We need an unmanned fixed-wing surveillance aircraft for our survey stations, which watch coasts, herds and flood plains and keep wanting to fly new instruments. We'd build about 30 a year for ourselves. It should carry 6 kg of experiment, in boxes up to 300 x 80 x 65 mm, changed at the bench and looking straight down through an opening of at least 40 mm. It also needs its own steadied camera that sees all round, from straight down to the horizon. Flights last 4 to 6 hours, at 60 to 100 km/h.

Everything together must stay under 25 kg at take-off, because that's the class we're allowed to fly. Empty, with its camera and batteries, I want 10.25 kg. It must stand a 4 g pull-up at full weight. It uses ordinary firm strips with no launching gear, and has to take a touchdown at 1.5 m/s of sink. Our shelters take 5 m of span, and the vans take nothing longer than 3 m, so it has to come apart. It'll stand in the sun for days. At the stations we have petrol and a battery charger. Whatever drives it must stop on command, and by itself if the control power dies.

Our own light-structures workshop will build it. Nobody there lays up laminate, so don't count on that; bought tube and sheet are fine.

## Design

**What six hours and 25 kg leave**

At 25 kg and 90 km/h, with a lift-to-drag ratio of 8, drag is 245 / 8 = 31 N. That is 0.77 kW of thrust power, or 1.3 kW at the shaft with a 60% propeller. Four hours on batteries at 0.2 kWh/kg would take 5.1 / 0.2 = 25 kg, which is the whole aircraft. Six hours on petrol at 0.9 kg/kWh take 6.9 kg. So I use a bought 55 cc two-stroke of 4.5 kW and a 10 L tank.

A propeller in the nose would stand in front of the camera and throw oil at it, so the engine pushes. Between twin booms it could sit low, but the booms would have to stand more than the 458 mm propeller apart. The second tube adds 0.24 kg before its sockets. I put the engine on a pylon over one boom instead. The blade tips come down to 606 - 229 = 377 mm above ground and the boom's top is at 332, so they clear it by 45 mm. The price is a thrust line 0.17 to 0.20 m above the centre of gravity: 100 N of thrust costs up to 15 N of tail load. Two tail panels in a V, with a servo each, control both pitch and yaw.

**A wing that fits the van**

The span is 4.51 m and the area about 1.65 m². Flying at 60 km/h and 25 kg needs a lift coefficient of 245 / (170 x 1.65) = 0.87, which a cambered section gives.

Two half wings would fit the van, but their joint would sit where bending is greatest. At 4 g each half lifts 490 N, about 1 m out, so the centre carries some 470 N m. I use three pieces, joined 1.085 m out, where the moment is 106 N m. The joiner is a 30 x 1 mm tube of 6061-T6, bent 2° for the dihedral. It sees 106,000 x 15 / 9,590 = 166 MPa against a yield near 275. At the centre the same tube would see over 700. It is anodised, which insulates it from the carbon.

The main spar is bought carbon tube, 32 x 30.2 mm. Alone it would reach about 710 MPa at the saddles, so a 30 x 28 tube, 1 m long, is bonded inside and brings that to 370. The peak moves to the doubler's end, at about 415 MPa, and I want a proof load there.

Without laminate, the skins are vacuum-formed ABS. Plain 1 mm sheet over 3.3 m² would weigh 3.5 kg. I use 0.3 mm, bonded to 3 mm of bought PMI foam, or to milled foam cores in the control surfaces: about 1.7 kg. On foam of 52 kg/m³ the upper skins would start to buckle at about 4 g, by hand sum. Foam of 110 kg/m³ has a modulus of 160 MPa instead of 70. That takes the skin's bending stiffness over its stretching stiffness from 596 / 870 to 1,121 / 1,140, 1.4 times as much, so buckling starts at about 5.7 g. The inner wing and the tips have this foam above; between them 52 replaces 32 kg/m³, which gains as much. It costs 0.17 kg in all. Laser-cut foam ribs and stringers stand inside, with plywood ribs at ends and hinges.

**Wood inside, thin shells outside**

The pod's ABS shells are 0.8 mm and mostly give the shape. Loads run in laser-cut birch plywood, 3 to 6 mm thick, slotted together. Two side webs from firewall to bay frame carry the boom, tank and payload. Four M6 wing bolts run into cross dowels in two frames, which 7075 doublers stiffen, so the deck carries none of their pull. Small fittings are sintered nylon. At 30 a year none of this needs more than forming tools, and changes stay easy.

The tank is one rotationally moulded HDPE piece under the wing, so burning fuel hardly shifts the balance. The vent is cut flush with the stopper, which stops filling at 9.8 L and leaves room for expansion. The payload lies below the tank, strapped to a tray that lifts in from below on four M4 screws; at 4 g, with the payload's centre furthest aft, each of the rear two holds 111 N. Between its ledges the bay is 590 mm long, 93 mm wide between the rails and 77 mm high. For balance the payload's centre must lie between x = -80 and 50, so an even box may be up to 300 mm long. Its window is 47 mm across.

**Heat and petrol**

Petrol attacks ABS, so the pod sides and payload pan are lacquered on both faces, and filler and vent sit on a nylon hatch. Round the engine the cowls are PPSU. Ten flush gills give 40 cm² of inlet, and two baffles send that air through the fins and past the silencer. At 6 mm from the silencer I estimate 177 °C on the cowl, against 160 allowed for PPSU. So the pylon narrows only behind the silencer, which leaves about 10 mm, and a cheek bent from each aluminium baffle stands between the two as a shield. Four silicone mounts carry the engine; a fifth on the cylinder head takes its 5.7 N m.

**Moving surfaces and tail**

Full aileron at 100 km/h needs about 0.8 N m (473 Pa x 0.0069 m³ x 0.25). Servo and linkage give 0.85 continuously and 2.5 at the peak. A ruddervator needs about 0.3 from the same servo. The hinge pins are carbon, bonded in the root rib alone, so that a surface can grow in the sun.

A tail load of 90 N, 1.06 m behind the socket, bends the 48 x 46.5 mm carbon boom to 95,000 / 1,295 = 73 MPa. The boom enters a bonded socket by 210 mm and is held by two M5 bolts.

**Landing gear**

The main legs are one bow of 7.94 mm 7075 plate, at about 10 N/mm a leg. At 1.5 m/s each leg absorbs 14 J, so it pushes with √(2 x 10 x 14,060) = 530 N. At the outer bolt hole that gives at most 530 x 302 / 426 = 376 MPa, against a yield near 500. The nose wheel trails its strut by 78 mm. With 24 N on it, full side grip asks 24 x 0.8 x 0.078 = 1.5 N m of a steering servo that peaks at 2.

**Camera, power and stopping**

The camera ball hangs on three dampers, with its tilt axis 230 mm above ground. At 250, just under the keel beside it, the belly further aft, at 253, would cut 3 mm off the top of the camera's 12.5 mm wide level view; now it passes 17 mm above that view. A slip ring lets it pan without end. Even 100 g standing 10 mm off axis asks 0.01 N m of motors that hold 0.06. How steady the picture stays while the engine shakes isn't shown yet, and has to be measured. The avionics pack has six pairs of cells and gives 21 Ah / 3 A = 7 h; five pairs would last 5.8 h, ten minutes short of six. The sixth makes the nose 20 mm longer. Ignition has its own pack, through an isolated switch that opens on command or when control power fails. Servo leads run in ducts over the tank and outside the side webs, with latching plugs at the wing joints and in the boom.

**Building and opening it**

Frames, webs and tank go together first, then avionics and camera, then the shells are bonded round them. Gear, engine, tail and wing are bolted on, the cowls close over them, and the propeller goes on last. The hatch, cowls, payload tray and service hatch all unscrew. The tank is built in; its stopper is reached with the wing off.

**Check against the brief**

- Payload 6 kg, box and view: met, with the balance limit above.
- Empty mass 10.25 kg: missed. The parts add up to 12.0 kg, 17% over; formed sheet, plywood and the aluminium bow weigh more than laminate would. I know no cheap way to save 1.75 kg, so I ask you: may it weigh up to 12 kg empty? With 6 kg of payload and 6.9 kg of fuel for six hours that makes 24.9 kg.
- Take-off under 25 kg: to be tested. A full tank would make it 12.0 + 6 + 7.25 = 25.25 kg, so with 6 kg of payload the tank can't be filled. 6.9 kg of fuel makes 24.9 kg, which leaves no real margin, so each one has to be weighed, and a heavy one flies with less fuel.
- 4 to 6 hours: six not shown. The avionics battery lasts 7 h, and the 6.9 kg of fuel for six hours at 90 km/h just fit under 25 kg, on a guessed burn that is to be tested. At 100 km/h they last 6.9 / 1.28 = 5.4 h; six would need 7.7 kg, more than the tank holds. Must six hours hold at 100 km/h too? Then drag has to come down.
- 60 to 100 km/h: met by calculation, to be flown. It takes 0.87 of the lift coefficient of about 1.1 that such a wing reaches, and 1.4 of the engine's 4.5 kW.
- 4 g: to be tested. The joiner holds, and by hand sum the skins start to buckle at about 5.7 g, but that takes the foam as whole, while the sheets are grid-scored. A scored panel must be loaded to check it, and the spar needs its proof load.
- 1.5 m/s touchdown: to be tested. The bow holds by calculation when both main wheels share it; a touchdown on one wheel, and side load on the thin webs of the hubs, are the doubt. On one wheel the aircraft also rolls, so that leg doesn't take all 28 J. With a roll radius of gyration of 0.5 m, a high guess, it takes 28 / (1 + 0.328² / 0.5²) = 20 J and sees 376 x √(20 / 14) = 449 MPa, still under yield; a drop on one wheel must confirm it. Cracking at the bolt holes over many landings has still to be calculated.
- Span 4.51 m, longest piece 2.59 m (inner wing with joiners): met.
- Camera view: met downward, ahead and sideways, though wheels and legs cross the picture. Partly missed aft. There the horizon stands clear of the belly until the nose is 2.3° up (38 mm in 925), which at full weight is down to about 75 km/h; only sky above it is shaded, and the tail crosses the picture. At 60 km/h the wing needs 9.7° from zero lift, of which its camber gives 2.1° and its setting on the pod 2°. So the nose stands 5.6° up, and the belly hides the horizon. For that the turret must hang some 60 mm lower still, and a yoke and dampers that keep the ball steady so far out in the wind have to be worked out.
- Stopping: to be tested, before each first flight. The circuit as described does it, but the power board is still bare in the model, so its parts have to be drawn first.
- Firm strips without launching gear: to be tested, for the tail clearance below. At 4° it lifts off at 60 x √(9.7 / 8.1) = 66 km/h; whether the tail can raise the nose against the high thrust has to be worked out.
- Days in the sun: to be tested. Control surfaces and fuel have room to grow; the thin ABS skins are the doubt, and their dark grey paint has to become a light one.
- Petrol, charger and a workshop without laminate: met, but two-stroke oil has to be brought for the petrol.

Three weak spots remain. The cowl is still close to the silencer, and the first ground runs must show that the room and the shield keep it under 160 °C. The nose wheel carries only 73 / 1,007 = 7% of the empty weight. And the tail skid touches at 4°, which limits how far the aircraft can rotate at lift-off. If trials show the nose wheel's load to be too little, the main axle must move aft; if the tail's clearance is, all three legs must grow.

The model below still lacks the lower turret for slow flight, the power board's parts and the light paint. These hold up its release, and so do your answers on the empty mass and on six hours at 100 km/h.

design.py (build123d, millimetres) builds the pieces and their assembly, and ends with product, the parts list, where each made piece names the folder of its shop programs. Part 1 of 6:

FILE: design.py
"""Fixed-wing surveillance UAV: pod and boom, high wing, V-tail, pusher engine. x forward, y to the left wing, z up."""

import math
from bisect import bisect
from functools import cache
from itertools import accumulate

from build123d import *


# Bonding
SEAM = 0.09  # half the glue line between two shells
BOND = 0.12  # glue line between a skin and its frame or rib
PLAY = 0.15  # of a tab in its slot
LEAD_IN = 0.4
THIN_PLY, PLY, THICK_PLY = 3, 4, 6
NARROWEST = 4.1  # slot in thick plywood, without its play

POD = [  # x, keel, widest line, crown, half width
    (-495, 279, 308, 480, 28), (-440, 274, 322, 486, 42), (-385, 271, 342, 492, 61), (-300, 268, 366, 504, 87), (-150, 264, 384, 516, 105),
    (50, 259, 388, 520, 110), (300, 253, 389, 523, 110), (520, 253, 384, 515, 106), (700, 260, 380, 500, 97), (850, 276, 378, 480, 83),
    (970, 292, 375, 459, 68), (1090, 318, 374, 430, 47), (1115, 325, 374, 422, 41)]
NACELLE = [  # x, widest line, crown, half width
    (-495, 606, 636, 30), (-460, 606, 651, 43), (-385, 604, 665, 56), (-280, 598, 667, 63), (-150, 584, 651, 66), (-60, 560, 626, 68),
    (20, 524, 592, 70), (100, 484, 553, 70), (180, 450, 522, 66), (300, 410, 470, 42), (440, 390, 440, 24)]
WAIST = [  # the pylon under the nacelle: x, the part of its width that is pinched away, and the heights at which that begins and is whole
    (-495, 0.84, 312, 376), (-483, 0.8, 314, 384), (-466, 0.66, 322, 410), (-448, 0.42, 345, 450), (-420, 0.17, 390, 490), (-370, 0.09, 440, 520),
    (-300, 0.15, 470, 535), (-150, 0.12, 485, 545), (-40, 0, 485, 545), (0, 0, 485, 545)]
WAIST_TOP = (548, 610)  # and at which it lets go again
FULLNESS, BLEND, PYLON_FOOT = 2.2, 0.65, 310
POD_WALL, COWL_WALL, COWL_RIM = 0.8, 0.9, 0.2  # a cowl is so much thicker at the crown, where its sheet is drawn least
COWL_LIP = COWL_WALL + COWL_RIM + 2 * SEAM  # the depth of what lies behind it
STERN, BAY_START, NOSE_JOINT, NOSE_TIP = -490, 520, 1090, 1192
UNDERCUT = ((583, -15), (576, 0), (560, 19), (530, 32), (490, 35), (430, 32), (380, 25), (350, 13), (336, 0), (327, -15))  # the pylon's trailing edge: height, and how far ahead of the stern
COWL_LINE, COWL_FRONT, HATCH_LINE = 527, 260, 378  # the joints in the shells
COWL_PLAY = 0.5  # over the frames
NOSE_SPIGOT, NOSE_WALL = 12, 1.3
LIP_GAP, LIP_WALL, LIP_BOSS = 0.15, 1, (8, 7)  # the lips behind the seams of the covers
HATCH_LIPS, LIP_HEIGHTS = (((524, 800), (655, 780)), ((800.2, 1077), (1045,))), (369, 386, 392)  # ends and screws of each; its foot, screws and top
COWL_STRAPS, STRAP_SCREW_Y = (((-325, -75), (-270, -160)), ((-54, 90), (30,)), ((-382, -336), ())), 14  # ends and screws of each, under the crown's seam
KNOB_X, KNOB, KNOB_NECK, KNOB_STUD = -350, (21, 12), (11, 8), 6  # it locks the engine cowl's halves on their strap
COWL_SEAT, SEAT_NOSE, SEAT_SCREW = (96, 212, 519, 560), (14, 62), (116, 533)  # its front corners are cut off, from that half width at that angle
GILL_ENDS, GILL, GILL_FIRST, GILL_PITCH, GILLS = (-382, -340), 10, 442, 15, 5  # cooling air, flush, under the wing's trailing edge
STATIC_AT = (760, 358)  # a port on each side
SWITCHES = [(302, 415), (299, 389), (249, 415)]  # avionics, ignition, charging socket
SWITCH_BODY, SWITCH_BEZEL, SWITCH_SCREWS, SWITCH_TRAVEL = (22, 9, 14), (40, 11, 1.5), 16, 6
ANTENNA_AT, ANTENNA_TIP, ANTENNA_D = (596, 45), 272, 7  # inside the belly, which lets radio through

# Service hatch of nylon in the left side, ahead of the firewall. All petrol is handled on it; the pod is lacquered against petrol inside and out, and drained
SERVICE_OPENING, SERVICE_CORNER, SERVICE_PLAY = (-305, -211, 316, 366), 14, 0.3
SERVICE_LAP, SERVICE_LAND, SERVICE_SCREW = 8, 11, 5.5  # its frame behind the skin and behind the hatch, and the screws from the opening's edge
SERVICE_WALLS, FITTING_PAD = (0.9, 1.6), (20, 2.5)  # the hatch at its rim and in its field
FILLER_AT, FILLER_SEAL, FILLER_SQUEEZE = (-274, 341), (16, 10.2, 1), 0.22
VENT_AT, VENT_PIPE = (-242, 341), 14  # the tank breathes here, and overflows clear of the skin
DRAIN_D, DRAIN_Y = 4, (9, 66)  # beside the keel, and outside the side webs

# Frames and decks
STERN_FRAME, FIREWALL, TANK_FRAME, NACELLE_FRAME, WING_FRAME, NOSE_FRAME = -388, -330, 274, -60, -44, 930
MAIN_FRAME, GEAR_FRAME = -185, -131  # close behind and before the main bow
STATIONS = (-495, -482, -468, -453, -438, -422, -405, STERN_FRAME, -359, FIREWALL, -295, -258, -221, MAIN_FRAME, -158, GEAR_FRAME, -95, NACELLE_FRAME,
            *range(-30, 240, 30), *range(240, BAY_START, 40), *range(BAY_START, 900, 45), NOSE_FRAME, 970, 1000, 1030, 1060, NOSE_JOINT, 1115)
STERN_TOP, GEAR_FRAME_TOP, ENGINE_JOINT = 345, 410, FIREWALL - THICK_PLY / 2
DECK, DECK_HALF, DECK_TAB, DECK_TAB_Y = 508, 48, 14, 24
WEB_Y, WEB_TOP, WEB_TABS, TAB = 56.5, 400, (335, 378), 16
SIDE_WEB_TOP, SIDE_WEB_LAP, SIDE_WEB_TABS = 360, 18, (335, 305)  # it is lapped so deep with main and gear frame; its tabs in firewall and bay frame
SIDE_WEB_BAYS, SIDE_WEB_WINDOW, SIDE_WEB_POST = ((GEAR_FRAME, WING_FRAME, 1), (WING_FRAME, TANK_FRAME, 3), (TANK_FRAME, BAY_START, 3)), (295, 346), 18
HOSE_HOLES, WEB_HOLE = ((-270, 343), (-238, 343)), 12  # filler and vent
CHANNEL, CHANNEL_END = (74, 338), 322  # the tail's leads run outside the side webs, and turn in through them over the main bow
PAYLOAD_FLOOR, BAY_FLOOR, BAY_FLOOR_END = 283, 322, 803
TRAY, TRAY_START, TRAY_END, TRAY_HALF = 362, 812, 1077, 34
BAY_TABS, TRAY_TABS = (550, 660, 770), (830, 900)
SHELF_X, SHELF_LENGTH = 770, 56
SEAM_BATTEN, SPINE_START, FRAME_RIM = 9, 216, 11
DUCT, DUCT_SIZE = (11, 493), (15, 8)  # for the leads, over the tank
LANES = (6.2, 9.4, 12.6)  # in the ducts: ignition, ailerons, throttle and head temperature
NACELLE_FRAME_FOOT = 562
COWL_SCREWS = [(FIREWALL + THICK_PLY / 2, 1, 572), (FIREWALL + THICK_PLY / 2, 1, 632), (NACELLE_FRAME - PLY / 2, -1, 586)]  # face of the frame, side of it, height
HATCH_SCREWS = [(NOSE_FRAME - THICK_PLY / 2, -1, 400), (BAY_START + THICK_PLY / 2, 1, 400)]
STERN_SCREWS = [(ENGINE_JOINT, -1, 606), (STERN_FRAME - PLY / 2, -1, 304), (ENGINE_JOINT, -1, 345), (ENGINE_JOINT, -1, 420)]
NUT_BLOCK, NUT_BLOCK_LEAN, HATCH_BLOCK_LEAN, STERN_BLOCK_LEAN = 10, 4, -2.5, -15

# Payload bay under the tank, which opens downward. The 6 kg are strapped on its tray with their centre of gravity near PAYLOAD_X (from -80 to 50), so that they need no ballast
PAYLOAD_X, PAYLOAD_STRAPS, STRAP_SLOT_Y = 30, (-60, 120, 370), 41
DOOR_ENDS, DOOR_HALF, DOOR_PLAY, DOOR_SEAM = (-124, 515), 51, 0.5, 2.5  # DOOR_SEAM: the pod's edge lies so much further out
DOOR_CORNER, PAN_CORNER, RAIL_END = 10, (16, 57, 50), 14  # the pan's corners are cut off: where the cutter stands beyond its end and beside the keel, and its diameter
LEDGE, DOOR_SCREW_Y, DOOR_ACCESS = 26, 30, 10
RAIL_Y, RAIL_TOPS, RAIL_RAMP, RAIL_TABS = 48, (308, 291), 15, (-20, 70, 180, 300, 420)
FLOOR_WINDOWS = (-60, 120, 203, 286, 370, 450)
PORT_AT, PORT_D, PORT_HOLE, PORT_WINDOW = 30, 47, 50, (54, 1.5)  # the payload looks down through this

# Fuel tank of 10 litres, which lies over the payload
TANK_ENDS, TANK_HEIGHTS = (-321, 266), (363, 388, 479)  # its floor, widest line and top
TANK_HALVES, TANK_KNEE, TANK_BEND = (72, 92), -105, 500  # at its rear end and from the knee on; the knee's radius
TANK_WALL, TANK_CORNER, TANK_EDGES, TANK_DRAFTS = 1.5, 62, (18, 52), (3, 5)  # below and above the widest line
TANK_NECK, TANK_TAPE, WEB_TAPE_ENDS = 9, (10, 3), (-170, 190)  # the tape's width, and the room that it fills
STOPPER_X, STOPPER_D, STOPPER_TUBES, STOPPER_SQUEEZE = -144, 24, (-7, 0, 7), 0.4  # its tubes: feed, filler, vent
STOPPER_LENGTH = TANK_NECK + 6
TUBE_DEPTHS = (22, 22, STOPPER_LENGTH)  # the vent is cut flush with the stopper, so that the tank fills up to the fuel's room to expand
CLUNK_X, CLUNK = -240, (16, 26)
TANK_PAD, TANK_PAD_Z = (30, 40, 6), 398
HEADER_AT, HEADER, CLIP_WALL = (-270, -16), (30, 60), 1.2

# Wing. A row is y, leading edge, chord
WING_AT, INCIDENCE, DIHEDRAL = (48, 0, 536), 2, 2
SKIN = 0.3  # on a liner or a core
LINER, LINER_NOSE, LINER_END = 3, 8, -360  # rigid foam behind the skins
LINER_START, NOSE_STRIP, SPAR_SLIT = 14, 5, 8  # the sheets begin where the skin is flat enough for them, and a milled strip fills the nose
UNDER_LINER = SKIN + LINER + 2 * BOND
FOAM, STRINGERS, CROSSING = 3, dict(A=-82, B=-162, C=-242, D=-322), 10  # ribs and stringers inside the liners, of rigid PET foam
STRINGER_PITCH, STRINGER_POST, STRINGER_RIM = 50, 8, 6  # their lightening holes
WING_FOIL = (0.085, -0.045)  # height above and below the chord, as a part of it
CHORD, WING_ROOT, WING_JOINT, JOINT_GAP = 420, 45, 1085, 0.9
INNER_LENGTH = WING_JOINT - JOINT_GAP - WING_ROOT
INNER_WING = ((0, 0, CHORD), (INNER_LENGTH, 0, CHORD))
OUTER_WING = ((0, 0, CHORD), (655, -38, 347), (1130, -227, 132))
WING_TIP = ((0, -227, 132, 1), (14, -232, 126, 0.97), (27, -239, 118, 0.82), (36, -248, 107, 0.52), (40, -262, 90, 0.16))  # and its thickness
SPAR, REAR_SPAR, TIP_SPAR, WING_PLUG = (-133, 8.4), (-270, 6), (-262, 3), (-200, 7)
SPAR_D, SPAR_BORE, ROD_D, TIP_SPAR_D = 32, 30.2, 8, 10
JOINER_D, JOINER_WALL, JOINER_REACH, JOINER_BEND = 30, 1, (120, 210), 300  # its short end is bonded in
DOUBLER_BORE = 28
JOINER_PIN, JOINER_PIN_Y = 3, 100  # it sets the joiner's depth and roll; from the joint
DOUBLER_LENGTH, SPAR_OVERHANG, TIP_SPIGOT, TIP_GAP, WING_TIP_WALL = 1000, 20, 8, 0.2, 1.2
TIP_EDGE = 22  # the solid trailing edge of the caps on wing and tail
REAR_SPAR_LENGTH, DOWEL, DOWEL_LENGTH, TIP_SPAR_START = 530, 12, 230, 327
INNER_RIBS, INNER_RIB_END, OUTER_RIBS = 4, -395, dict(A=0, B=170, C=335, D=475, E=615, F=800, G=980, H=1127.15)
INNER_RIB_YS = [(INNER_LENGTH - THIN_PLY) * (k + 1) / (INNER_RIBS + 1) for k in range(INNER_RIBS)]
WING_WINDOWS, PLUG_WINDOW, LEAD_WINDOW = ((-108, -30), (-252, -220), (-350, -284)), (34, 18), (34, 14)
NOSE_WINDOW, INNER_WINDOW, ROOT_WINDOW = (-108, -52), (-74, -28), ((-169, 8), 24)
WEB_WINDOWS = ((20, 102), (140, 317), (355, 534), (590, 782), (820, 962))
LOCK_Y, LOCK_HOLE, LOCK_COLLAR = 90, 4.5, (SPAR_D + 4.4, 14, 12)  # the collar: across, long, and its boss
WING_BOLTS, SADDLE_WIDTH, SADDLE_ENDS, SADDLE_SEAT = (MAIN_FRAME, WING_FRAME), 14, (-238, -33), 524
SADDLE_Y, SADDLE_WEB, SADDLE_RIM = WING_ROOT - 9, 5, 3
SADDLE_BRIDGE = (-166, 557)  # the web's corner over the hole for the wing's plug
SADDLE_SHOULDER, SHOULDER_TOP = 6, 542  # a post of the full width beside each bolt leads its pull up into the web
WING_NUT, WING_NUT_Z, BOLT_SLOT = (10, 10), 492, 6.6  # cross dowels M6, in the frames under the bolts
WING_DOUBLER, WING_DOUBLER_HALF, WING_DOUBLER_FOOT = 1.21, 64, 474
BOLT_SLEEVE, SLEEVE_FLANGE = (8, 6.4), (16, 2)  # round the bolts of wing and engine: they take the shear and spread the clamp
WING_NIP, FIREWALL_NIP = 1, 0.4  # each sleeve is so much shorter than what its bolt clamps

# Control surfaces: hinge x, its height at root and tip, chord at root and tip, half angle of the wedge, hinge lugs
AILERON = dict(hinge=-313, heights=(4.5, 1.9), chords=(107, 46), wedge=7.5, length=OUTER_WING[-1][0], lugs=(121.5, 561.5, 981.5), horn=567)
RUDDERVATOR = dict(hinge=0, heights=(0, 0), chords=(82, 50), wedge=5.7, length=530, lugs=(99.5, 445), horn=105)
SHROUD, LUG_REACH, LUG_WIDTH, HINGE_PIN, END_GAP = 6, 17, 7, 3, 3
LUG_SLOT, FREE_SLOT = 8, 12  # the lug at the horn holds the surface along its hinge; at the others it is free to grow in the sun
CORE_FRONT, CORE_EDGE, CORE_PLAY = -4.5, 1.5, 0.3  # foam cores: their face behind the pin, their thickness at the rear, and the room at their ends
CORE_PITCH, CORE_RIB, CORE_TAIL, CORE_CORNER = 26, 4, 7, 4.1  # their windows
HORN_AFT, HORN_DEPTH = 18, 20
ARM, ARM_THICK, LONG_ROD, SHORT_ROD = 22, 2.5, 75, 50
AILERON_BAY, TAIL_BAY = -203, 107
BAY_SIZE, BAY_Y, BAY_WALL, BAY_POSTS, BAY_WINDOW = (60, 59.8, 18.2), 18, 1.2, 24.5, 56  # BAY_Y: its middle, from the arm
BAY_AXIS, BAY_LEAD = (-9, 9), (16, 12)
WING_SERVO, WING_SERVO_LUG = (36, 15, 33), 21.5
COVER = 1

# Boom and tail
BOOM_Z, BOOM_D, BOOM_BORE, BOOM_ENDS, BOOM_BOLT = 308, 48, 46.5, (-1562, MAIN_FRAME), -361
BOOM_PLUG, SADDLE_WASHER, PLUG_DEPTH = 16, (14, 5.3, 1.5), 45  # the slack of the tail's lead lies ahead of its plug
SLACK_COILS = ((18, 4), (13, 5))  # radius and turns of the left and right lead: each reaches 400, and so 180 beyond the socket's mouth
SOCKET_D, SOCKET_BORE, SOCKET_ENDS = 50, 48.2, (-395, MAIN_FRAME + THICK_PLY / 2)
PLUG, ROOT_PLUG = (22, 8, 14), 26
TAIL_ANGLE, TAIL_SWEEP, TAIL_ROOT = 42, 7, (-1470, 45)
TAIL_FOIL = (0.052, -0.052)
TAIL = ((0, 189, 271), (RUDDERVATOR["length"], 103, 153))
TAIL_TIP = ((0, 103, 153, 1), (31, 87, 135, 1), (65, 62, 108, 0.95), (93, 28, 73, 0.8), (107, -12, 32, 0.5))
TAIL_SPAR, TAIL_SPAR_D, TAIL_SPAR_STUB, TAIL_DOUBLER = 68, 10, 27, (12, 10.2, 270)
TAIL_RIBS, TAIL_WINDOWS = dict(A=0, B=54, C=117, D=290, F=527.15), ((80, 145),)
TAIL_LEAD = TAIL_BAY + BAY_LEAD[0]
SLEEVE_ENDS, SLEEVE_WALL, STUB_WALL, TAIL_TIP_WALL = (BOOM_ENDS[0], -1274), 1, 1.2, 0.9
TAIL_CAP, CAP_SPIGOT, CAP_SCREW = 8, (BOOM_BORE - 0.4, 15), 9  # CAP_SCREW: from the boom's end
FIN_ROOT, FIN_TIP, FIN_BOTTOM, FIN_SOCKET = (-1566, -1386), (-1565, -1460), 103, 10
FIN_TOP = BOOM_Z - BOOM_D / 2 - BOND - SLEEVE_WALL
SKID_SOLE, SKID_CHEEK, SKID_SCREWS = 4, (1.2, 13), (-1545, -1480)

# Engine, from its mounting face
ENGINE_AT, ENGINE_EARS, ENGINE_EAR, MOUNT_D, MOUNT_LENGTH = (-353, 0, 606), (32, 26), 5.5, 20, 20
CYLINDER_X, PORT_X, PORT_Z, PORT_SCREWS, PORT_FLANGE, CARB_X = -35, -69, -70, 16, 4, 43
CRANKCASE_D, CYLINDER_D, CAP_D, CARB_NECK = 60, 48, 18, 24
FIN_SIZE, FIN_FIRST, FIN_PITCH, FINS = (64, 1.5), -46, 5, 14
SILENCER_Z, SILENCER, SILENCER_ENDS, TAILPIPE = -200, (38, 70), (-86, -4), (14, 26)
TAILPIPE_Z = SILENCER_Z - 12
DRIVER_FACE, DRIVER_NECK, BACKPLATE, PROP_HUB, PROP_WASHER, PROP_BOLTS = -140, (24, 42), 3, 18, 3, 14.5
BLADE = ((12, 26, 17, 0), (32, 29, 13, 22), (80, 40, 7, 42), (130, 38, 5, 29), (180, 28, 3.5, 22), (215, 18, 2.4, 19), (229, 8, 1.4, 18))  # radius, chord, thickness, pitch angle
SPINNER_D, SPINNER_LENGTH, SPINNER_SEAT = 63, 75, 53
BRACE_Y, BRACE_END, BRACE_TOP, THROTTLE_SERVO = 3, -236, 577, (-259, 551)
IGNITION_AT, IGNITION, IGNITION_LUGS = (-283, 25), (62, 38, 24), 36
STAY_AT = (-22, -122)  # a fifth buffer, on an ear of the cylinder's head, takes the torque
STAY_RIB = (7, 12)  # the rib that carries this ear, above the buffer's axis: it is the head's lowest part
GROMMET_AT, GROMMET, GROMMET_FLANGE, GROMMET_LIP = (24, 528), (20, 8.2), (25, 1.5), (0.8, 2.5)  # plug lead and Hall sensor; the plug's cap passes the hole
SENSOR_HOLE = ((4, 491), 4.5)  # head temperature
SHIELD, SHIELD_SIZE, SHIELD_LAP = 0.46, (52, 350, 470), 6
SLOT_PLATE, SLOT_LAP, SLOT_SCREWS = 0.91, 6, (22, 650)
NECK_ROOM, ENGINE_ROOM, SILENCER_ROOM = 3, 4, 7  # the engine shakes in these; full torque rolls it 0.7 deg, which is 2.5 at the silencer's foot
INTAKE_X, INTAKE_BEND, INTAKE_WALL, INTAKE_FOOT = -230, 20, 1.2, (20, 573)  # the carburettor breathes through the left cowl
INTAKE_HOSE, HOSE_SEAT, HOSE_CLIP = (28, 30), 8, (7, 0.7)
INLET_D, FILTER, FILTER_SEAT, FILTER_SQUEEZE = 35, (44, 12), 52, 3
BAFFLE_BEND, BAFFLE_TABS, BAFFLE_TAB, BAFFLE_CHEEK = 1, (395, 570), (24, 9), 24
SILENCER_CHEEK = (44, 46)  # height and reach aft of the cheek that shields the cowl from the silencer

# Standard servo, 40 x 20
SERVO_CASE, SERVO_AXIS, SERVO_UP, SERVO_DOWN, SERVO_EAR, SERVO_ARM = (40.4, 20), 10.1, 10, 26.7, 2.5, 15.6
SERVO_HOLES = [(x, y) for x in (-34.85, 14.65) for y in (-5, 5)]

# Landing gear
MAIN_AXLE, MAIN_TYRE, NOSE_AXLE, NOSE_TYRE = (-135, 328, 70), (140, 32), (872, 0, 55), (110, 20)
BOW_X, BOW_SEAT, BOW_THICK, BOW_RADIUS = (MAIN_FRAME + GEAR_FRAME) / 2, 277, 7.94, 48
BOW_SHOULDER, BOW_KNEE, BOW_FOOT, BOW_WIDTHS, BOW_BOLTS = 48, (288, 110), 56, (46, 20), ((0, 26), (12, 9))
BOW_ARCH = (270, 50)  # height and diameter of the opening in the belly
BOW_EDGE = 0.3  # its cut edges are broken
GEAR_TONGUES, GEAR_DOUBLER, GEAR_DOUBLER_HALF = (18, 35), 1.21, 66
HUB_D, HUB_SEAT, HUB_WIDTH, NOSE_HUB_WIDTH, HUB_FLANGE, HUB_DISH, HUB_WEB = 76, 72, 24, 16, 2, (10.5, 34.8), 1.5
BEARING, BEARING_FLANGE = (8, 16, 5), (18, 1.1)  # F688
HUB_BORE = BEARING[1] - 0.01  # M7; the flanges and the axle hold the bearings both ways
AXLE_BORE, SPACER_D, AXLE_RING = 8.2, 11, 1.9
BEARING_FACE, NOSE_BEARING_FACE = (width / 2 + BEARING_FLANGE[1] for width in (HUB_WIDTH, NOSE_HUB_WIDTH))
MAIN_SPACER = MAIN_AXLE[1] - BEARING_FACE - BOW_KNEE[0] - BOW_THICK / 2
INNER_SPACER, NOSE_SPACER = (2 * (face - BEARING[2]) for face in (BEARING_FACE, NOSE_BEARING_FACE))
STRUT_X, STRUT_D, STEERING_SERVO = 950, 10, 850
HOUSING_D, HOUSING_ENDS, HOUSING_FLANGE, HOUSING_SCREWS, BUSH_D, BUSH_LEAD_IN = 18, (276, 364), (32, 5), 12.5, 12, 0.3
STRUT_PLATE = 308
STRUT_FOOT, FOOT_HEIGHT, LEG_SCREW, CENTRE_HOLE = 253, 22, 8, 3  # the foot is as wide as the housing, and holds both spring legs
WIRE_D, COIL_R, COIL_Z, COIL_PITCH, COILS, EYE_R, EYE_ANGLE = 4.5, 10, 215, 6, 2, 6.5, 270
STRUT_HOLE, LEG_HOLE, LEG_DEPTH, DIMPLE = STRUT_D + 0.03, WIRE_D + 0.1, 17, (4.1, 2)
TILLER_D, TILLER_SCREW, TILLER_FOOT = 18, 6, HOUSING_ENDS[1] + 1.1
STEERING_LEAN = 15  # tiller and servo arm lean aft, away from the battery
TILLER_HEIGHT = TRAY + SERVO_ARM + ARM_THICK / 2 - TILLER_FOOT

# Camera turret and avionics. The ball hangs so far out of the belly that it sees the horizon aft in cruise
BALL_AT, BALL_R, BALL_HALF, BALL_WALL, TURRET_HOLE, LOOK_DOWN = (631, 0, 230), 32, 23, 1.6, 88, 70
LENS_Y, HOOD, HOOD_BORE, HOOD_WINDOW, BALL_MOUTH = -5, (16, 40), 12.5, (14, 1.5), 41  # HOOD: across, and its reach from the ball's middle
CAMERA_BACK = -15
YOKE_GAP, YOKE_WALL, YOKE_CHEEK, PIVOT_SEAT = 25, 4, 19, 10.1
MOTOR_D, MOTOR_LENGTH, MOTOR_BORE, MOTOR_SCREWS = 35, 15, 8, 11.5
MOTOR_SEAT = YOKE_GAP - MOTOR_LENGTH
DAMPER, DAMPER_CIRCLE, WELL_WALL = (8, 12), 26, 0.9
TURRET_PLATE = BAY_FLOOR - PLY - DAMPER[1]
YOKE_TOP = TURRET_PLATE - PLY - MOTOR_LENGTH - BALL_AT[2]
BOARD_X, BOARD_SIZE, BOARD_HOLES, STANDOFF = 700, (70, 92, 1.6), (30, 41), 10
AUTOPILOT_AT, RADIO_AT, GIMBAL_DRIVER_AT, PAD = (772, 0), (556, 27), (556, -27), 3
AUTOPILOT, RADIO, GIMBAL_DRIVER, GPS, PITOT_LENGTH = (44, 82, 17), (48, 32, 14), (48, 40, 12), (50, 50, 14, 20), 24
BATTERY, IGNITION_BATTERY, STRAP = (111, 2 * TRAY_HALF, 38), (74, 2 * TRAY_HALF, 19), (20, 1.2)  # the ignition's pack lies on the other
BATTERY_END = STRUT_X + TILLER_D / 2 + 4.5
CRADLE_WALL, CRADLE_STOP, CRADLE_PLAY, CRADLE_TOPS, CRADLE_SLOT = 1.6, 2, 0.2, (418, 380), (-30, -6, 387)  # its rear and front wall, and the slot for the leads
TRAY_BAR, ROD_NOTCH = 385, (9, 371)  # the nose frame closes over the tray up to here, but for the steering rod
BATTERY_X = BATTERY_END + IGNITION_BATTERY[0] / 2
PLUG_COLUMN, PLUG_FIRST, PLUG_PITCH = -16.5, -30, 7.5  # on the board: six servos, then radio, gimbal driver and payload
BATTERY_PLUG, AUTOPILOT_PLUG, IGNITION_PLUGS = (17, -38), (3, -10), ((28, -22), (28, 24))

X, Y, Z = Vector(1, 0, 0), Vector(0, 1, 0), Vector(0, 0, 1)
STANDING = (Align.CENTER, Align.CENTER, Align.MIN)
HANGING = (Align.CENTER, Align.CENTER, Align.MAX)
TURNED_OVER, TURNED_ROUND = Rot(180, 0, 0), Rot(0, 0, 180)


def sin(angle):
    return math.sin(math.radians(angle))


def cos(angle):
    return math.cos(math.radians(angle))


def flat(thickness):
    """The underside of a flat piece that lies about z = 0."""
    return Plane.XY.offset(-thickness / 2)


def facing(origin, z_dir, x_dir=None):
    return Plane(origin, x_dir=x_dir, z_dir=z_dir).location


def point(place, *at):
    return (place * Pos(*at)).position


def way(place, *along):
    return point(place, *along) - place.position


def across(v):
    return Vector(v.X, -v.Y, v.Z)


def image(place):
    """The place on the right side for a mirrored piece, or for one that is symmetric about its own y = 0."""
    plane = Plane(place)
    return facing(across(plane.origin), across(plane.z_dir), across(plane.x_dir))


def pair(place, turn=Location()):
    """A place on the left and its image, where a piece with another plane of symmetry is turned."""
    return [place, image(place) * turn]


def frame_at(x):
    return facing((x, 0, 0), X, Y)


def rib_at(y):
    return facing((0, y, 0), -Y, X)


def block(x0, x1, y0, y1, z0, z1):
    return Solid.make_box(x1 - x0, y1 - y0, z1 - z0, Plane((x0, y0, z0)))


def oblong(x0, x1, y0, y1, radius=0):
    face = Face(Wire.make_polygon([(x0, y0), (x1, y0), (x1, y1), (x0, y1)]))
    return face.fillet_2d(radius, face.vertices()) if radius else face


def bore(place, diameter, start, end):
    return Solid.make_cylinder(diameter / 2, end - start, Plane(place).offset(start))


def band(a, b):
    """The section of a wall between two curves."""
    return Wire([a, Edge.make_line(a @ 1, b @ 1), b, Edge.make_line(b @ 0, a @ 0)])


def closed(a, b):
    """A face between two curves that run the same way."""
    return Face(Wire([a, b, *(Edge.make_line(a @ t, b @ t) for t in (0, 1) if (a @ t - b @ t).length > 1e-6)]))


def right_hand(left):
    return mirror(left, Plane.XZ)


# The lines of the fuselage

def row_at(rows, x):
    """The row at x, on curves through the rows that never overshoot them."""
    x = min(max(x, rows[0][0]), rows[-1][0])
    k = min(bisect([r[0] for r in rows], x), len(rows) - 1) - 1
    rates = [[(v - u) / (b[0] - a[0]) for u, v in zip(a, b)] for a, b in zip(rows, rows[1:])]
    slopes = [rates[0], *([2 * p * q / (p + q) if p * q > 0 else 0 for p, q in zip(a, b)] for a, b in zip(rates, rates[1:])), rates[-1]]
    h = rows[k + 1][0] - rows[k][0]
    t = (x - rows[k][0]) / h
    return [(1 + 2 * t) * (1 - t) ** 2 * a + t * (1 - t) ** 2 * h * p + t * t * (3 - 2 * t) * b + t * t * (t - 1) * h * q
            for a, b, p, q in zip(rows[k], rows[k + 1], slopes[k], slopes[k + 1])][1:]


def eased(t):
    return (1 - cos(180 * min(max(t, 0), 1))) / 2


@cache
def breadth(x):
    """Half the width at x by height: the ovals of pod and nacelle, blended, and pinched between the two."""
    pod, nacelle, (pinch, start, whole) = row_at(POD, x), [PYLON_FOOT, *row_at(NACELLE, x)], row_at(WAIST, x)
    reach = (BLEND * pod[3]) ** FULLNESS

    def at(z):
        a, b = (half ** FULLNESS * (1 - abs((z - mid) / (top - mid if z > mid else mid - low)) ** FULLNESS) for low, mid, top, half in (pod, nacelle))
        waist = 1 - pinch * eased((z - start) / (whole - start)) * eased((WAIST_TOP[1] - z) / (WAIST_TOP[1] - WAIST_TOP[0]))
        return waist * max(max(a, b) + max(reach - abs(a - b), 0) ** 2 / (4 * reach), 0) ** (1 / FULLNESS)
    return at


def hull_edge(x, y, toward):
    """The height at which half the hull's width is y, below (toward = -1) or above (1) its widest line."""
    inside = row_at(POD, x)[1]
    outside = inside + 400 * toward
    for _ in range(40):
        middle = (inside + outside) / 2
        inside, outside = (middle, outside) if breadth(x)(middle) > y else (inside, middle)
    return outside


@cache
def contour(x):
    """25 points round the left side, from keel to crown."""
    keel, crown = hull_edge(x, 0, -1), hull_edge(x, 0, 1)
    heights = [keel + (crown - keel) * (1 - cos(k / 2)) / 2 for k in range(361)]
    fine = [Vector(x, breadth(x)(z), z) for z in heights]
    run = [0, *accumulate((b - a).length for a, b in zip(fine, fine[1:]))]
    spots = [(bisect(run, s := run[-1] * (k / 24 - sin(15 * k) / 16)) - 1, s) for k in range(1, 24)]
    return [fine[0], *(fine[i] + (fine[i + 1] - fine[i]) * ((s - run[i]) / (run[i + 1] - run[i])) for i, s in spots), fine[-1]]


def hull_points(x, inset=0, thickness=0):
    """The contour, inset square to the skin, and further where a frame of that thickness would touch it."""
    points, ahead, behind, moved = contour(x), contour(x + 2), contour(x - 2), []
    for k, p in enumerate(points):
        run = (points[k + 1] - points[k - 1]).normalized() if 0 < k < 24 else Vector(0, -1 if k else 1, 0)
        inward = Vector(0, -run.Z, run.Y)
        slope = abs((ahead[k] - behind[k]).dot(inward)) / 4
        moved.append(p + inward * (inset * math.hypot(1, slope) + slope * thickness / 2))
    return moved


def hull_curve(points):
    ends = [Vector(0, 1, 0.02) * (points[1] - points[0]).length * 0.95, Vector(0, -1, 0.02) * (points[-1] - points[-2]).length * 0.95]
    return Edge.make_spline(points, ends, parameters=list(range(25)), scale=False)


def hull_section(points):
    left = hull_curve(points)
    return Wire([left, left.mirror(Plane.XZ)])


@cache
def hull_layer(inset, thickness, rim=0):
    """A wall that follows the left side from nose to stern, and is thicker by rim along the crown."""
    def inside(x):
        rows = zip(hull_points(x, inset + thickness), hull_points(x, inset + thickness + rim))
        return hull_curve([a + (b - a) * eased((k - 20) / 2) for k, (a, b) in enumerate(rows)])
    return Solid.make_loft([band(hull_curve(hull_points(x, inset)), inside(x)) for x in reversed(STATIONS)])


def hull_shell():
    """The left side, from which the pod's shells are cut."""
    return hull_layer(0, POD_WALL)


@cache
def hull_body(inset):
    """The left side, filled."""
    curves = [hull_curve(hull_points(x, inset)) for x in reversed(STATIONS)]
    return Solid.make_loft([Wire([curve, Edge.make_line(curve @ 1, curve @ 0)]) for curve in curves])


def hull_spot(start, toward):
    """Where a ray from outside meets the left side: z points out of the skin, x forward."""
    at, normal = max(hull_shell().faces(), key=lambda f: f.bounding_box().max.Y).find_intersection_points(Axis(start, toward))[0]
    normal = normal if normal.dot(toward) < 0 else -normal
    return facing(at, normal, X - normal * normal.X)


def under_skin(spot, radius):
    """The place for a nut of that radius that bears on the skin's inside."""
    inside = sorted(hull_shell().faces(), key=lambda f: f.bounding_box().max.Y)[-2]
    rays = [Axis(point(spot, radius * cos(a), radius * sin(a), 0), way(spot, 0, 0, -1)) for a in range(0, 360, 45)]
    depth = max((inside.find_intersection_points(ray)[0][0] - ray.position).length for ray in rays)
    return spot * Pos(0, 0, -depth) * TURNED_OVER


def frame_outline(x, thickness, gap=BOND):
    return Plane(frame_at(x)).to_local_coords(Face(hull_section(hull_points(x, POD_WALL + gap, thickness))))


def frame_windows(x, *spans):
    """Lightening holes between two distances from the middle plane and two heights, which leave a rim along the skin."""
    inside = frame_outline(x, 0, FRAME_RIM)
    return [inside & oblong(*sorted((side * y0, side * y1)), z0, z1, 8) for y0, y1, z0, z1 in spans for side in ((1,) if y0 < 0 else (1, -1))]


def seam_line(rear, front, y, toward, inset=POD_WALL + 2 * BOND):
    """Along the skin's inside at that distance from the keel (toward = -1) or the crown (1), as seen from the side."""
    def height(x):
        return toward * min(toward * hull_edge(x, y + inset * sin(a), toward) - inset * cos(a) for a in range(0, 90, 10))
    return Edge.make_spline([Vector(x, height(x)) for x in (rear + (front - rear) * k / 24 for k in range(25))])


# The lines of wing and tail

def aerofoil(row, high, end=None, inset=0):
    """One side of a NACA four-digit section from its leading edge back to x = end. Inside a liner, it starts further aft."""
    y, nose, chord = row[:3]
    side, last = math.copysign(1, high), 1 if end is None else (nose - end) / chord
    first = LINER_NOSE / chord * (inset > LINER)

    def height(u):
        return abs(high) * chord * (2.969 * u ** 0.5 - 1.26 * u - 3.516 * u ** 2 + 2.843 * u ** 3 - 1.015 * u ** 4) + 0.25 * u
    points = [] if first else [Vector(nose - inset, y, side * SEAM)]
    for k in range(len(points), 15):
        u = (first ** 0.5 + (last ** 0.5 - first ** 0.5) * k / 14) ** 2
        slope = (height(u + 1e-6) - height(u)) / 1e-6 / chord
        inward = inset / math.hypot(1, slope)
        points.append(Vector(nose - u * chord - inward * slope * (k < 14), y, side * (SEAM + height(u) - inward)))
    return points


def foil_curve(points):
    return Edge.make_spline(points, parameters=list(range(len(points))))


def panel_points(rows, y, high, end, inset=0):
    a, b = rows[-2:] if y > rows[-2][0] else rows[:2]
    return [p + (q - p) * ((y - a[0]) / (b[0] - a[0])) for p, q in zip(aerofoil(a, high, end, inset), aerofoil(b, high, end, inset))]


def panel_height(rows, y, high, end, x, inset=0):
    return row_at([(p.X, p.Z) for p in reversed(panel_points(rows, y, high, end, inset))], x)[0]


def panel_skin(rows, high, end):
    return Solid.make_loft([band(foil_curve(aerofoil(row, high, end)), foil_curve(aerofoil(row, high, end, SKIN))) for row in rows], ruled=True)


def rib_outline(rows, foil, y, end, inset=SKIN + BOND):
    return closed(*(foil_curve([Vector(p.X, p.Z) for p in panel_points(rows, y, high, end, inset)]) for high in foil))


def rib_windows(rows, foil, y, end, spans, margin):
    """Lightening holes, which are the ducts for the leads too: middle, length, height."""
    nose = panel_points(rows, y, foil[0], end)[0].X
    for x0, x1 in spans:
        x1 = min(x1, nose - 25)
        if x1 - x0 > 24:
            top, bottom = (min((panel_height(rows, y, high, end, x) for x in (x0 + 6, x1 - 6)), key=abs) for high in foil)
            yield ((x0 + x1) / 2, (top + bottom) / 2), x1 - x0, min(round(top - bottom - 2 * margin), x1 - x0 - 4)


def foil_section(row, foil, scale=1, end=None):
    return closed(*(foil_curve(aerofoil(row, high * scale, end)) for high in foil)).outer_wire()


def foil_room(row, foil, end, wall):
    """The hollow of a printed piece of that section, back to x = end."""
    (y, nose, chord), short = row, 0.9
    return foil_section((y, nose - 2.5 * wall, short * chord), [high - math.copysign(wall / chord, high) for high in foil], 1 / short, end)


def surface_size(surface, y):
    """Nose radius and chord of a control surface."""
    root, tip = surface["chords"]
    chord = root + (tip - root) * y / surface["length"]
    return chord * sin(surface["wedge"]), chord


def surface_side(surface, y, inset=0, past=0):
    """Round nose and flat flank of one side, from the glue line at the nose to that at the trailing edge."""
    radius, wedge = surface_size(surface, y)[0] - inset, surface["wedge"]
    shoulder = Vector(-radius * sin(wedge), y, SEAM + radius * cos(wedge))
    return [Edge.make_three_point_arc((radius, y, SEAM), (radius * cos(45), y, SEAM + radius * sin(45)), shoulder),
            Edge.make_line(shoulder, (-(radius + past * cos(wedge)) / sin(wedge), y, SEAM - past))]


def surface_span(surface):
    return END_GAP, surface["length"] - END_GAP


def lug_slot_end(surface, y):
    return round(0.6 * surface_size(surface, y)[0] + 0.8, 1)


def holding_lug(surface):
    return surface["horn"] - (LUG_SLOT + THIN_PLY) / 2


def lug_slot(surface, y):
    return LUG_SLOT if y == holding_lug(surface) else FREE_SLOT


def lug_slots(surface):
    return [oblong(lug_slot_end(surface, y) - 4, lug_slot_end(surface, y) + 24, y - lug_slot(surface, y) / 2, y + lug_slot(surface, y) / 2, 3) for y in surface["lugs"]]


def surface_ribs(surface):
    """The middle of each rib: at the root, beside each lug, at the tip, and on the other side of the lug that holds the surface along its hinge."""
    (root, tip), (*inner, last) = surface_span(surface), surface["lugs"]
    beside = lambda y, side: y + side * (lug_slot(surface, y) + THIN_PLY) / 2
    return [root + THIN_PLY / 2, *(beside(y, 1) for y in inner), beside(last, -1), tip - THIN_PLY / 2, beside(holding_lug(surface), -1)]


def pin_length(surface):
    """The hinge pin is bonded in the root rib alone; it slides in the others, and ends just past the last lug."""
    return round(surface["lugs"][-1] + FREE_SLOT - END_GAP, -1)


def core_spans(surface):
    ribs, clear = sorted(surface_ribs(surface)), THIN_PLY / 2 + CORE_PLAY
    return [(a + clear, b - clear) for a, b in zip(ribs, ribs[1:]) if b - a > CORE_PITCH]


def core_place(surface):
    """The cores stand on the inside of the lower skin; the origin lies under the hinge's root."""
    root, tip = (surface_size(surface, y)[0] for y in (0, surface["length"]))
    return Pos(0, 0, -SEAM) * Rot(0, surface["wedge"], 0) * Pos(0, 0, SKIN + BOND - root) * Rot(math.degrees(math.atan2(root - tip, surface["length"])), 0, 0)


def core_top(surface):
    """The inside of the upper skin, in the cores' coordinates."""
    under = Plane(core_place(surface))
    at, out = (under.to_local_coords(Vector(p.X, p.Y, -p.Z)) for p in (under.origin, under.origin - under.z_dir))
    return Plane(at, z_dir=out - at)


def core_rear(surface, y):
    top = core_top(surface)
    return top.origin.X + (top.origin - Vector(top.origin.X, y, CORE_EDGE)).dot(top.z_dir) / top.z_dir.X


def hinge_place(surface):
    root, tip = surface["heights"]
    return Pos(surface["hinge"], 0, root) * Rot(math.degrees(math.atan2(tip - root, surface["length"])), 0, 0)


def surface_place(surface):
    return hinge_place(surface) * Rot(0, -math.degrees(math.atan2(sum(surface["heights"]), sum(surface["chords"]))), 0)


def skin_end(surface):
    return surface["hinge"] + SHROUD


def web_face(surface):
    return surface["hinge"] + LUG_REACH


def bay_place(rows, foil, surface, x, hand):
    """A servo bay on the lower skin: its origin lies in the plane of arm and horn, on the frame's underside."""
    thin_end = surface["horn"] + hand * BAY_Y + BAY_SIZE[1] / 2
    aft, fore = (panel_height(rows, thin_end, foil[1], skin_end(surface), x + d * BAY_SIZE[0] / 2, SKIN + BOND + 0.15) for d in (-1, 1))
    hinge = hinge_place(surface) * Pos(0, surface["horn"], 0)
    return hinge * Pos(x - surface["hinge"], 0, (aft + fore) / 2 - hinge.position.Z) * Rot(0, math.degrees(math.atan2(aft - fore, BAY_SIZE[0])), 0)


def bay_window(surface, x, hand):
    y, half = surface["horn"] + hand * BAY_Y, BAY_WINDOW / 2
    return oblong(x - half, x + half, y - half, y + half, 4)


def horn_place(surface):
    radius, wedge = surface_size(surface, surface["horn"])[0], surface["wedge"]
    return surface_place(surface) * Pos(0, surface["horn"], -SEAM) * Rot(0, wedge, 0) * Pos(-HORN_AFT, 0, -radius - 0.1)


WING = Pos(WING_AT) * Rot(0, -INCIDENCE, 0)
OUTER = WING * Pos(0, WING_JOINT, SPAR[1]) * Rot(DIHEDRAL, 0, 0) * Pos(0, JOINT_GAP / 2, -SPAR[1])
TAIL_PANEL = Pos(TAIL_ROOT[0], 0, BOOM_Z) * Rot(TAIL_ANGLE, 0, 0) * Pos(0, TAIL_ROOT[1], 0) * Rot(0, 0, TAIL_SWEEP)
ENGINE = Pos(ENGINE_AT)


# Fuselage shells, built in the aircraft's coordinates

def wing_opening():
    """The wing's section with 1.2 of room, and a round end for the router."""
    upper, lower = (aerofoil(INNER_WING[0], high, -0.85 * CHORD, -1.2) for high in WING_FOIL)
    nose = foil_curve([*reversed(lower[1:]), Vector(1.2, 0, 0), *upper[1:]])
    tail = Edge.make_three_point_arc((3 - CHORD, 0, 8.2), (-2.5 - CHORD, 0, 2.7), (3 - CHORD, 0, -2.8))
    return Face(Wire([nose, Edge.make_line(nose @ 1, tail @ 0), tail, Edge.make_line(tail @ 1, nose @ 0)])).moved(WING)


def round_opening(at, diameter):
    return Face(Wire.make_circle(diameter / 2, Plane((*at, 0))))


def gills():
    return [oblong(*GILL_ENDS, z - GILL / 2, z + GILL / 2, GILL / 2 - 0.5).moved(rib_at(0)) for z in (GILL_FIRST + k * GILL_PITCH for k in range(GILLS))]


def undercut():
    """What is cut away behind the pylon; the cooling air and the exhaust leave between its two edges."""
    edge = Edge.make_spline([Vector(STERN + ahead, z) for z, ahead in UNDERCUT])
    face = closed(edge, Edge.make_line(*(edge @ t - X * 30 for t in (0, 1))))
    return face.fillet_2d(8, face.vertices()).moved(rib_at(0))


def tailpipe_notch():
    """The pylon's edges leave the tailpipe the same room as the silencer has."""
    mouth = (ENGINE_AT[0] + SILENCER_ENDS[0] - TAILPIPE[1], ENGINE_AT[2] + TAILPIPE_Z)
    return round_opening(mouth, TAILPIPE[0] + 2 * SILENCER_ROOM).moved(rib_at(0))


def door_opening():
    """Its edge follows the skin just inside the side web."""
    face = closed(Edge.make_line(*((x, 225) for x in DOOR_ENDS)), seam_line(*DOOR_ENDS, DOOR_HALF + DOOR_SEAM, -1, 0))
    return face.fillet_2d(DOOR_CORNER, face.vertices()).moved(rib_at(0))


def bolt_access():
    return round_opening((BOOM_BOLT, BOOM_Z), SADDLE_WASHER[0] + 2).moved(rib_at(0))


def switch_openings():
    length, width = SWITCH_BODY[0] + 1.4, SWITCH_BODY[1] + 1.2
    return [oblong(x - length / 2, x + length / 2, z - width / 2, z + width / 2, 2.2).moved(rib_at(0)) for x, z in SWITCHES]


@cache
def switch_spots():
    return [hull_spot((x, 200, z), -Y) for x, z in SWITCHES]


def switch_screw_spots():
    return [spot * Pos(x, 0, 0) for spot in switch_spots() for x in (-SWITCH_SCREWS, SWITCH_SCREWS)]


def belly_openings():
    """Seen from below: middle and diameter of the holes for turret and nose leg."""
    return [(BALL_AT[:2], TURRET_HOLE), ((STRUT_X, 0), HOUSING_D + 2)]


@cache
def nut_block_spot(face, side, z, lean, gap=0.5):
    """A nut block glued to a frame's face, just under the skin: z along its screw, x away from the frame."""
    spot = Plane(hull_spot((face + side * NUT_BLOCK / 2, 200, z), -Y))
    radial = Vector(0, spot.z_dir.Y, spot.z_dir.Z).normalized()
    out, away = radial * cos(lean) - X * side * sin(lean), X * side * cos(lean) + radial * sin(lean)
    at = spot.origin - out * (POD_WALL + gap)
    return facing((face + side * NUT_BLOCK / 2 * cos(lean), at.Y, at.Z), out, away)


def cowl_spots():
    return [nut_block_spot(*screw, NUT_BLOCK_LEAN, COWL_PLAY + 0.15) for screw in COWL_SCREWS]


def hatch_spots():
    return [nut_block_spot(*screw, lean) for screw, lean in zip(HATCH_SCREWS, (NUT_BLOCK_LEAN, HATCH_BLOCK_LEAN))]


def stern_spots():
    return [nut_block_spot(*screw, STERN_BLOCK_LEAN if k else HATCH_BLOCK_LEAN, COWL_PLAY + 0.15) for k, screw in enumerate(STERN_SCREWS)]


def head_place(spot):
    """The head of a screw that goes into a nut block, bearing on the skin."""
    out = way(spot, 0, 0, 1)
    skin = Plane(hull_spot(point(spot, 0, 0, 20), -out))
    return spot * Pos(0, 0, (skin.origin - spot.position).length + 2.85 * skin.z_dir.cross(out).length - 0.03)


@cache
def side_spot(x, z):
    return hull_spot((x, 200, z), -Y)


@cache
def knob_spot():
    """On the crown's seam."""
    skin = Plane(hull_spot((KNOB_X, KNOB_NECK[0] / 4, 700), -Z))
    return facing((KNOB_X, 0, skin.origin.Z), (skin.z_dir.X, 0, skin.z_dir.Z))


@cache
def strap_spots(k):
    return [hull_spot((x, STRAP_SCREW_Y, 700), -Z) for x in COWL_STRAPS[k][1]] or [knob_spot()]


def lip_spots(k):
    return [side_spot(x, LIP_HEIGHTS[1]) for x in HATCH_LIPS[k][1]]


def service_opening(inset=0):
    rear, front, low, high = SERVICE_OPENING
    return oblong(rear + inset, front - inset, low + inset, high - inset, max(SERVICE_CORNER - inset, 8)).moved(rib_at(0))

def service_spots():
    """One screw in each corner of the service hatch."""
    (rear, front, low, high), corner = SERVICE_OPENING, SERVICE_CORNER - (SERVICE_CORNER - SERVICE_SCREW) * sin(45)
    return [side_spot(*at) for at in grid((rear + corner, front - corner), (low + corner, high - corner))]


@cache
def drain_spots():
    """The keel falls toward the nose, so each bay under tank and hoses drains at the frame ahead of it."""
    places = [(MAIN_FRAME, DRAIN_Y[0]), *grid((MAIN_FRAME, WING_FRAME, TANK_FRAME), DRAIN_Y[1:])]
    return [hull_spot((x - THICK_PLY - DRAIN_D, y, 200), Z) for x, y in places]


def intake_axis():
    return facing((INTAKE_X, 0, ENGINE_AT[2]), Y, X)


def air_inlet():
    return round_opening((INTAKE_X, ENGINE_AT[2]), INLET_D + 2 * (INTAKE_WALL + BOND)).moved(rib_at(0))


def sideways(face):
    return Solid.extrude(face, Y * 150)


@cache
def make_pod_side():
    with BuildPart() as side:
        add(hull_shell())
        add(block(ENGINE_JOINT, BAY_START - SEAM, SEAM, 150, 200, COWL_LINE - SEAM), mode=Mode.INTERSECT)
        add([sideways(face) for face in (wing_opening(), door_opening())], mode=Mode.SUBTRACT)
        add(bore(facing((BOW_X, 0, BOW_ARCH[0]), Y), BOW_ARCH[1], 0, 100), mode=Mode.SUBTRACT)
        add([bore(spot, DRAIN_D, -3, 3) for spot in drain_spots()], mode=Mode.SUBTRACT)
    return side.part


def make_pod_side_left():
    with BuildPart() as side:
        add(make_pod_side())
        add(sideways(service_opening()), mode=Mode.SUBTRACT)
    return side.part


def make_pod_side_right():
    with BuildPart() as side:
        add(make_pod_side())
        add([sideways(face) for face in switch_openings()], mode=Mode.SUBTRACT)
        add([bore(spot, 2.4, -5, 5) for spot in switch_screw_spots()], mode=Mode.SUBTRACT)
    return right_hand(side.part)


@cache
def make_cowl():
    with BuildPart() as cowl:
        add(hull_layer(0, COWL_WALL, COWL_RIM))
        add(block(ENGINE_JOINT, COWL_FRONT, SEAM, 150, COWL_LINE + SEAM, 700), mode=Mode.INTERSECT)
        add(sideways(wing_opening()), mode=Mode.SUBTRACT)
        add([bore(spot, 3.4, -3, 6) for spot in (*cowl_spots(), side_spot(*SEAT_SCREW))], mode=Mode.SUBTRACT)
    return cowl.part


def make_cowl_left():
    with BuildPart() as cowl:
        add(make_cowl())
        add([bore(spot, 3.4, -3, 6) for spot in strap_spots(0) + strap_spots(1)], mode=Mode.SUBTRACT)
        add(sideways(air_inlet()), mode=Mode.SUBTRACT)
    return cowl.part


def make_cowl_right():
    return right_hand(make_cowl())


@cache
def make_engine_cowl_left():
    """From keel to crown behind the firewall. The propeller draws air in by the gills, ahead of the baffles, and out at the pylon's trailing edge."""
    with BuildPart() as cowl:
        add(hull_layer(0, POD_WALL, COWL_RIM))
        add(block(STERN, ENGINE_JOINT - 0.3, SEAM, 150, 200, 700), mode=Mode.INTERSECT)
        add([sideways(face) for face in (wing_opening(), bolt_access(), undercut(), tailpipe_notch(), *gills())], mode=Mode.SUBTRACT)
        add([bore(spot, 3.4, -3, 6) for spot in (*stern_spots(), knob_spot())], mode=Mode.SUBTRACT)
    return cowl.part


def make_engine_cowl_right():
    return right_hand(make_engine_cowl_left())


def make_lip(box, spots, depth=POD_WALL + LIP_GAP):
    """A strip behind a seam on the left side, with a boss for the insert of each screw."""
    with BuildPart() as lip:
        add(hull_layer(depth, LIP_WALL))
        add(box, mode=Mode.INTERSECT)
        add([bore(spot, LIP_BOSS[0], -LIP_BOSS[1], -depth - 0.6) for spot in spots])
        add([bore(spot, 4, -LIP_BOSS[1] - 1, 0) for spot in spots], mode=Mode.SUBTRACT)
    return lip.part


@cache
def make_hatch_lip_left(k):
    """Bonded inside the belly's edge; the hatch laps over it."""
    return make_lip(block(*HATCH_LIPS[k][0], 0, 150, LIP_HEIGHTS[0], LIP_HEIGHTS[2]), lip_spots(k))


def make_hatch_lip_right(k):
    return right_hand(make_hatch_lip_left(k))


def make_cowl_strap(k):
    """Bonded under the crown of a right cowl; the left one is screwed to it."""
    ends = COWL_STRAPS[k][0]
    depth = COWL_LIP - (COWL_WALL - POD_WALL) * (ends[1] < ENGINE_JOINT)
    with BuildPart() as strap:
        add(make_lip(block(*ends, -1, STRAP_SCREW_Y + 6, COWL_LINE, 700), strap_spots(k), depth))
        add(right_hand(make_lip(block(*ends, -1, 9, COWL_LINE, 700), [], depth)))
        add([bore(spot, 4, -LIP_BOSS[1] - 1, 0) for spot in strap_spots(k)], mode=Mode.SUBTRACT)
    return strap.part


def make_cowl_seat():
    """Bonded inside both pod sides; the cowls' front ends lap over its step."""
    rear, front, foot, top = COWL_SEAT
    with BuildPart() as seat:
        add(make_lip(block(rear, front, -1, 150, foot, COWL_LINE - 0.5), []))
        add(make_lip(block(rear + 0.5, front - 0.5, -1, 150, COWL_LINE - 3, top), [side_spot(*SEAT_SCREW)], COWL_LIP))
        add(block(0, 50, 0, 50, 0, 700).moved(Pos(front, SEAT_NOSE[0], 0) * Rot(0, 0, 90 - SEAT_NOSE[1])), mode=Mode.SUBTRACT)
        mirror(about=Plane.XZ)
    return seat.part


def make_service_frame():
    """Bonded inside the pod's left side, it edges the opening and takes the hatch's screws."""
    return make_lip(sideways(service_opening(-SERVICE_LAP) - service_opening(SERVICE_LAND)), service_spots())


def make_service_hatch():
    """It carries the filler valve and the vent on flat pads, and comes out with them as far as their hoses reach."""
    (rim, field), fittings = SERVICE_WALLS, ((side_spot(*FILLER_AT), 10.2), (side_spot(*VENT_AT), 8.2))
    with BuildPart() as hatch:
        add(hull_layer(0, rim))
        add(sideways(service_opening(SERVICE_PLAY)), mode=Mode.INTERSECT)
        add(hull_layer(rim / 2, field - rim / 2) & sideways(service_opening(SERVICE_LAND + 1)))
        add([bore(spot, FITTING_PAD[0], -FITTING_PAD[1], 0.1) for spot, d in fittings])
        add([*(bore(spot, d, -5, 5) for spot, d in fittings), *(bore(spot, 3.4, -3, 3) for spot in service_spots())], mode=Mode.SUBTRACT)
    return hatch.part


def door_screws():
    return grid((gear_doublers()[1] + GEAR_DOUBLER / 2 + BOND + LEDGE / 2, BAY_START - THICK_PLY / 2 - LEDGE / 2), (-DOOR_SCREW_Y, DOOR_SCREW_Y))


def pan_openings():
    """Seen from below: middle and diameter of the holes for the window and for the screws' key, and of the cuts at the corners."""
    beyond, aside, cutter = PAN_CORNER
    corners = grid((DOOR_ENDS[0] - beyond, DOOR_ENDS[1] + beyond), (-aside, aside))
    return [((PORT_AT, 0), PORT_HOLE), *((at, DOOR_ACCESS) for at in door_screws()), *((at, cutter) for at in corners)]
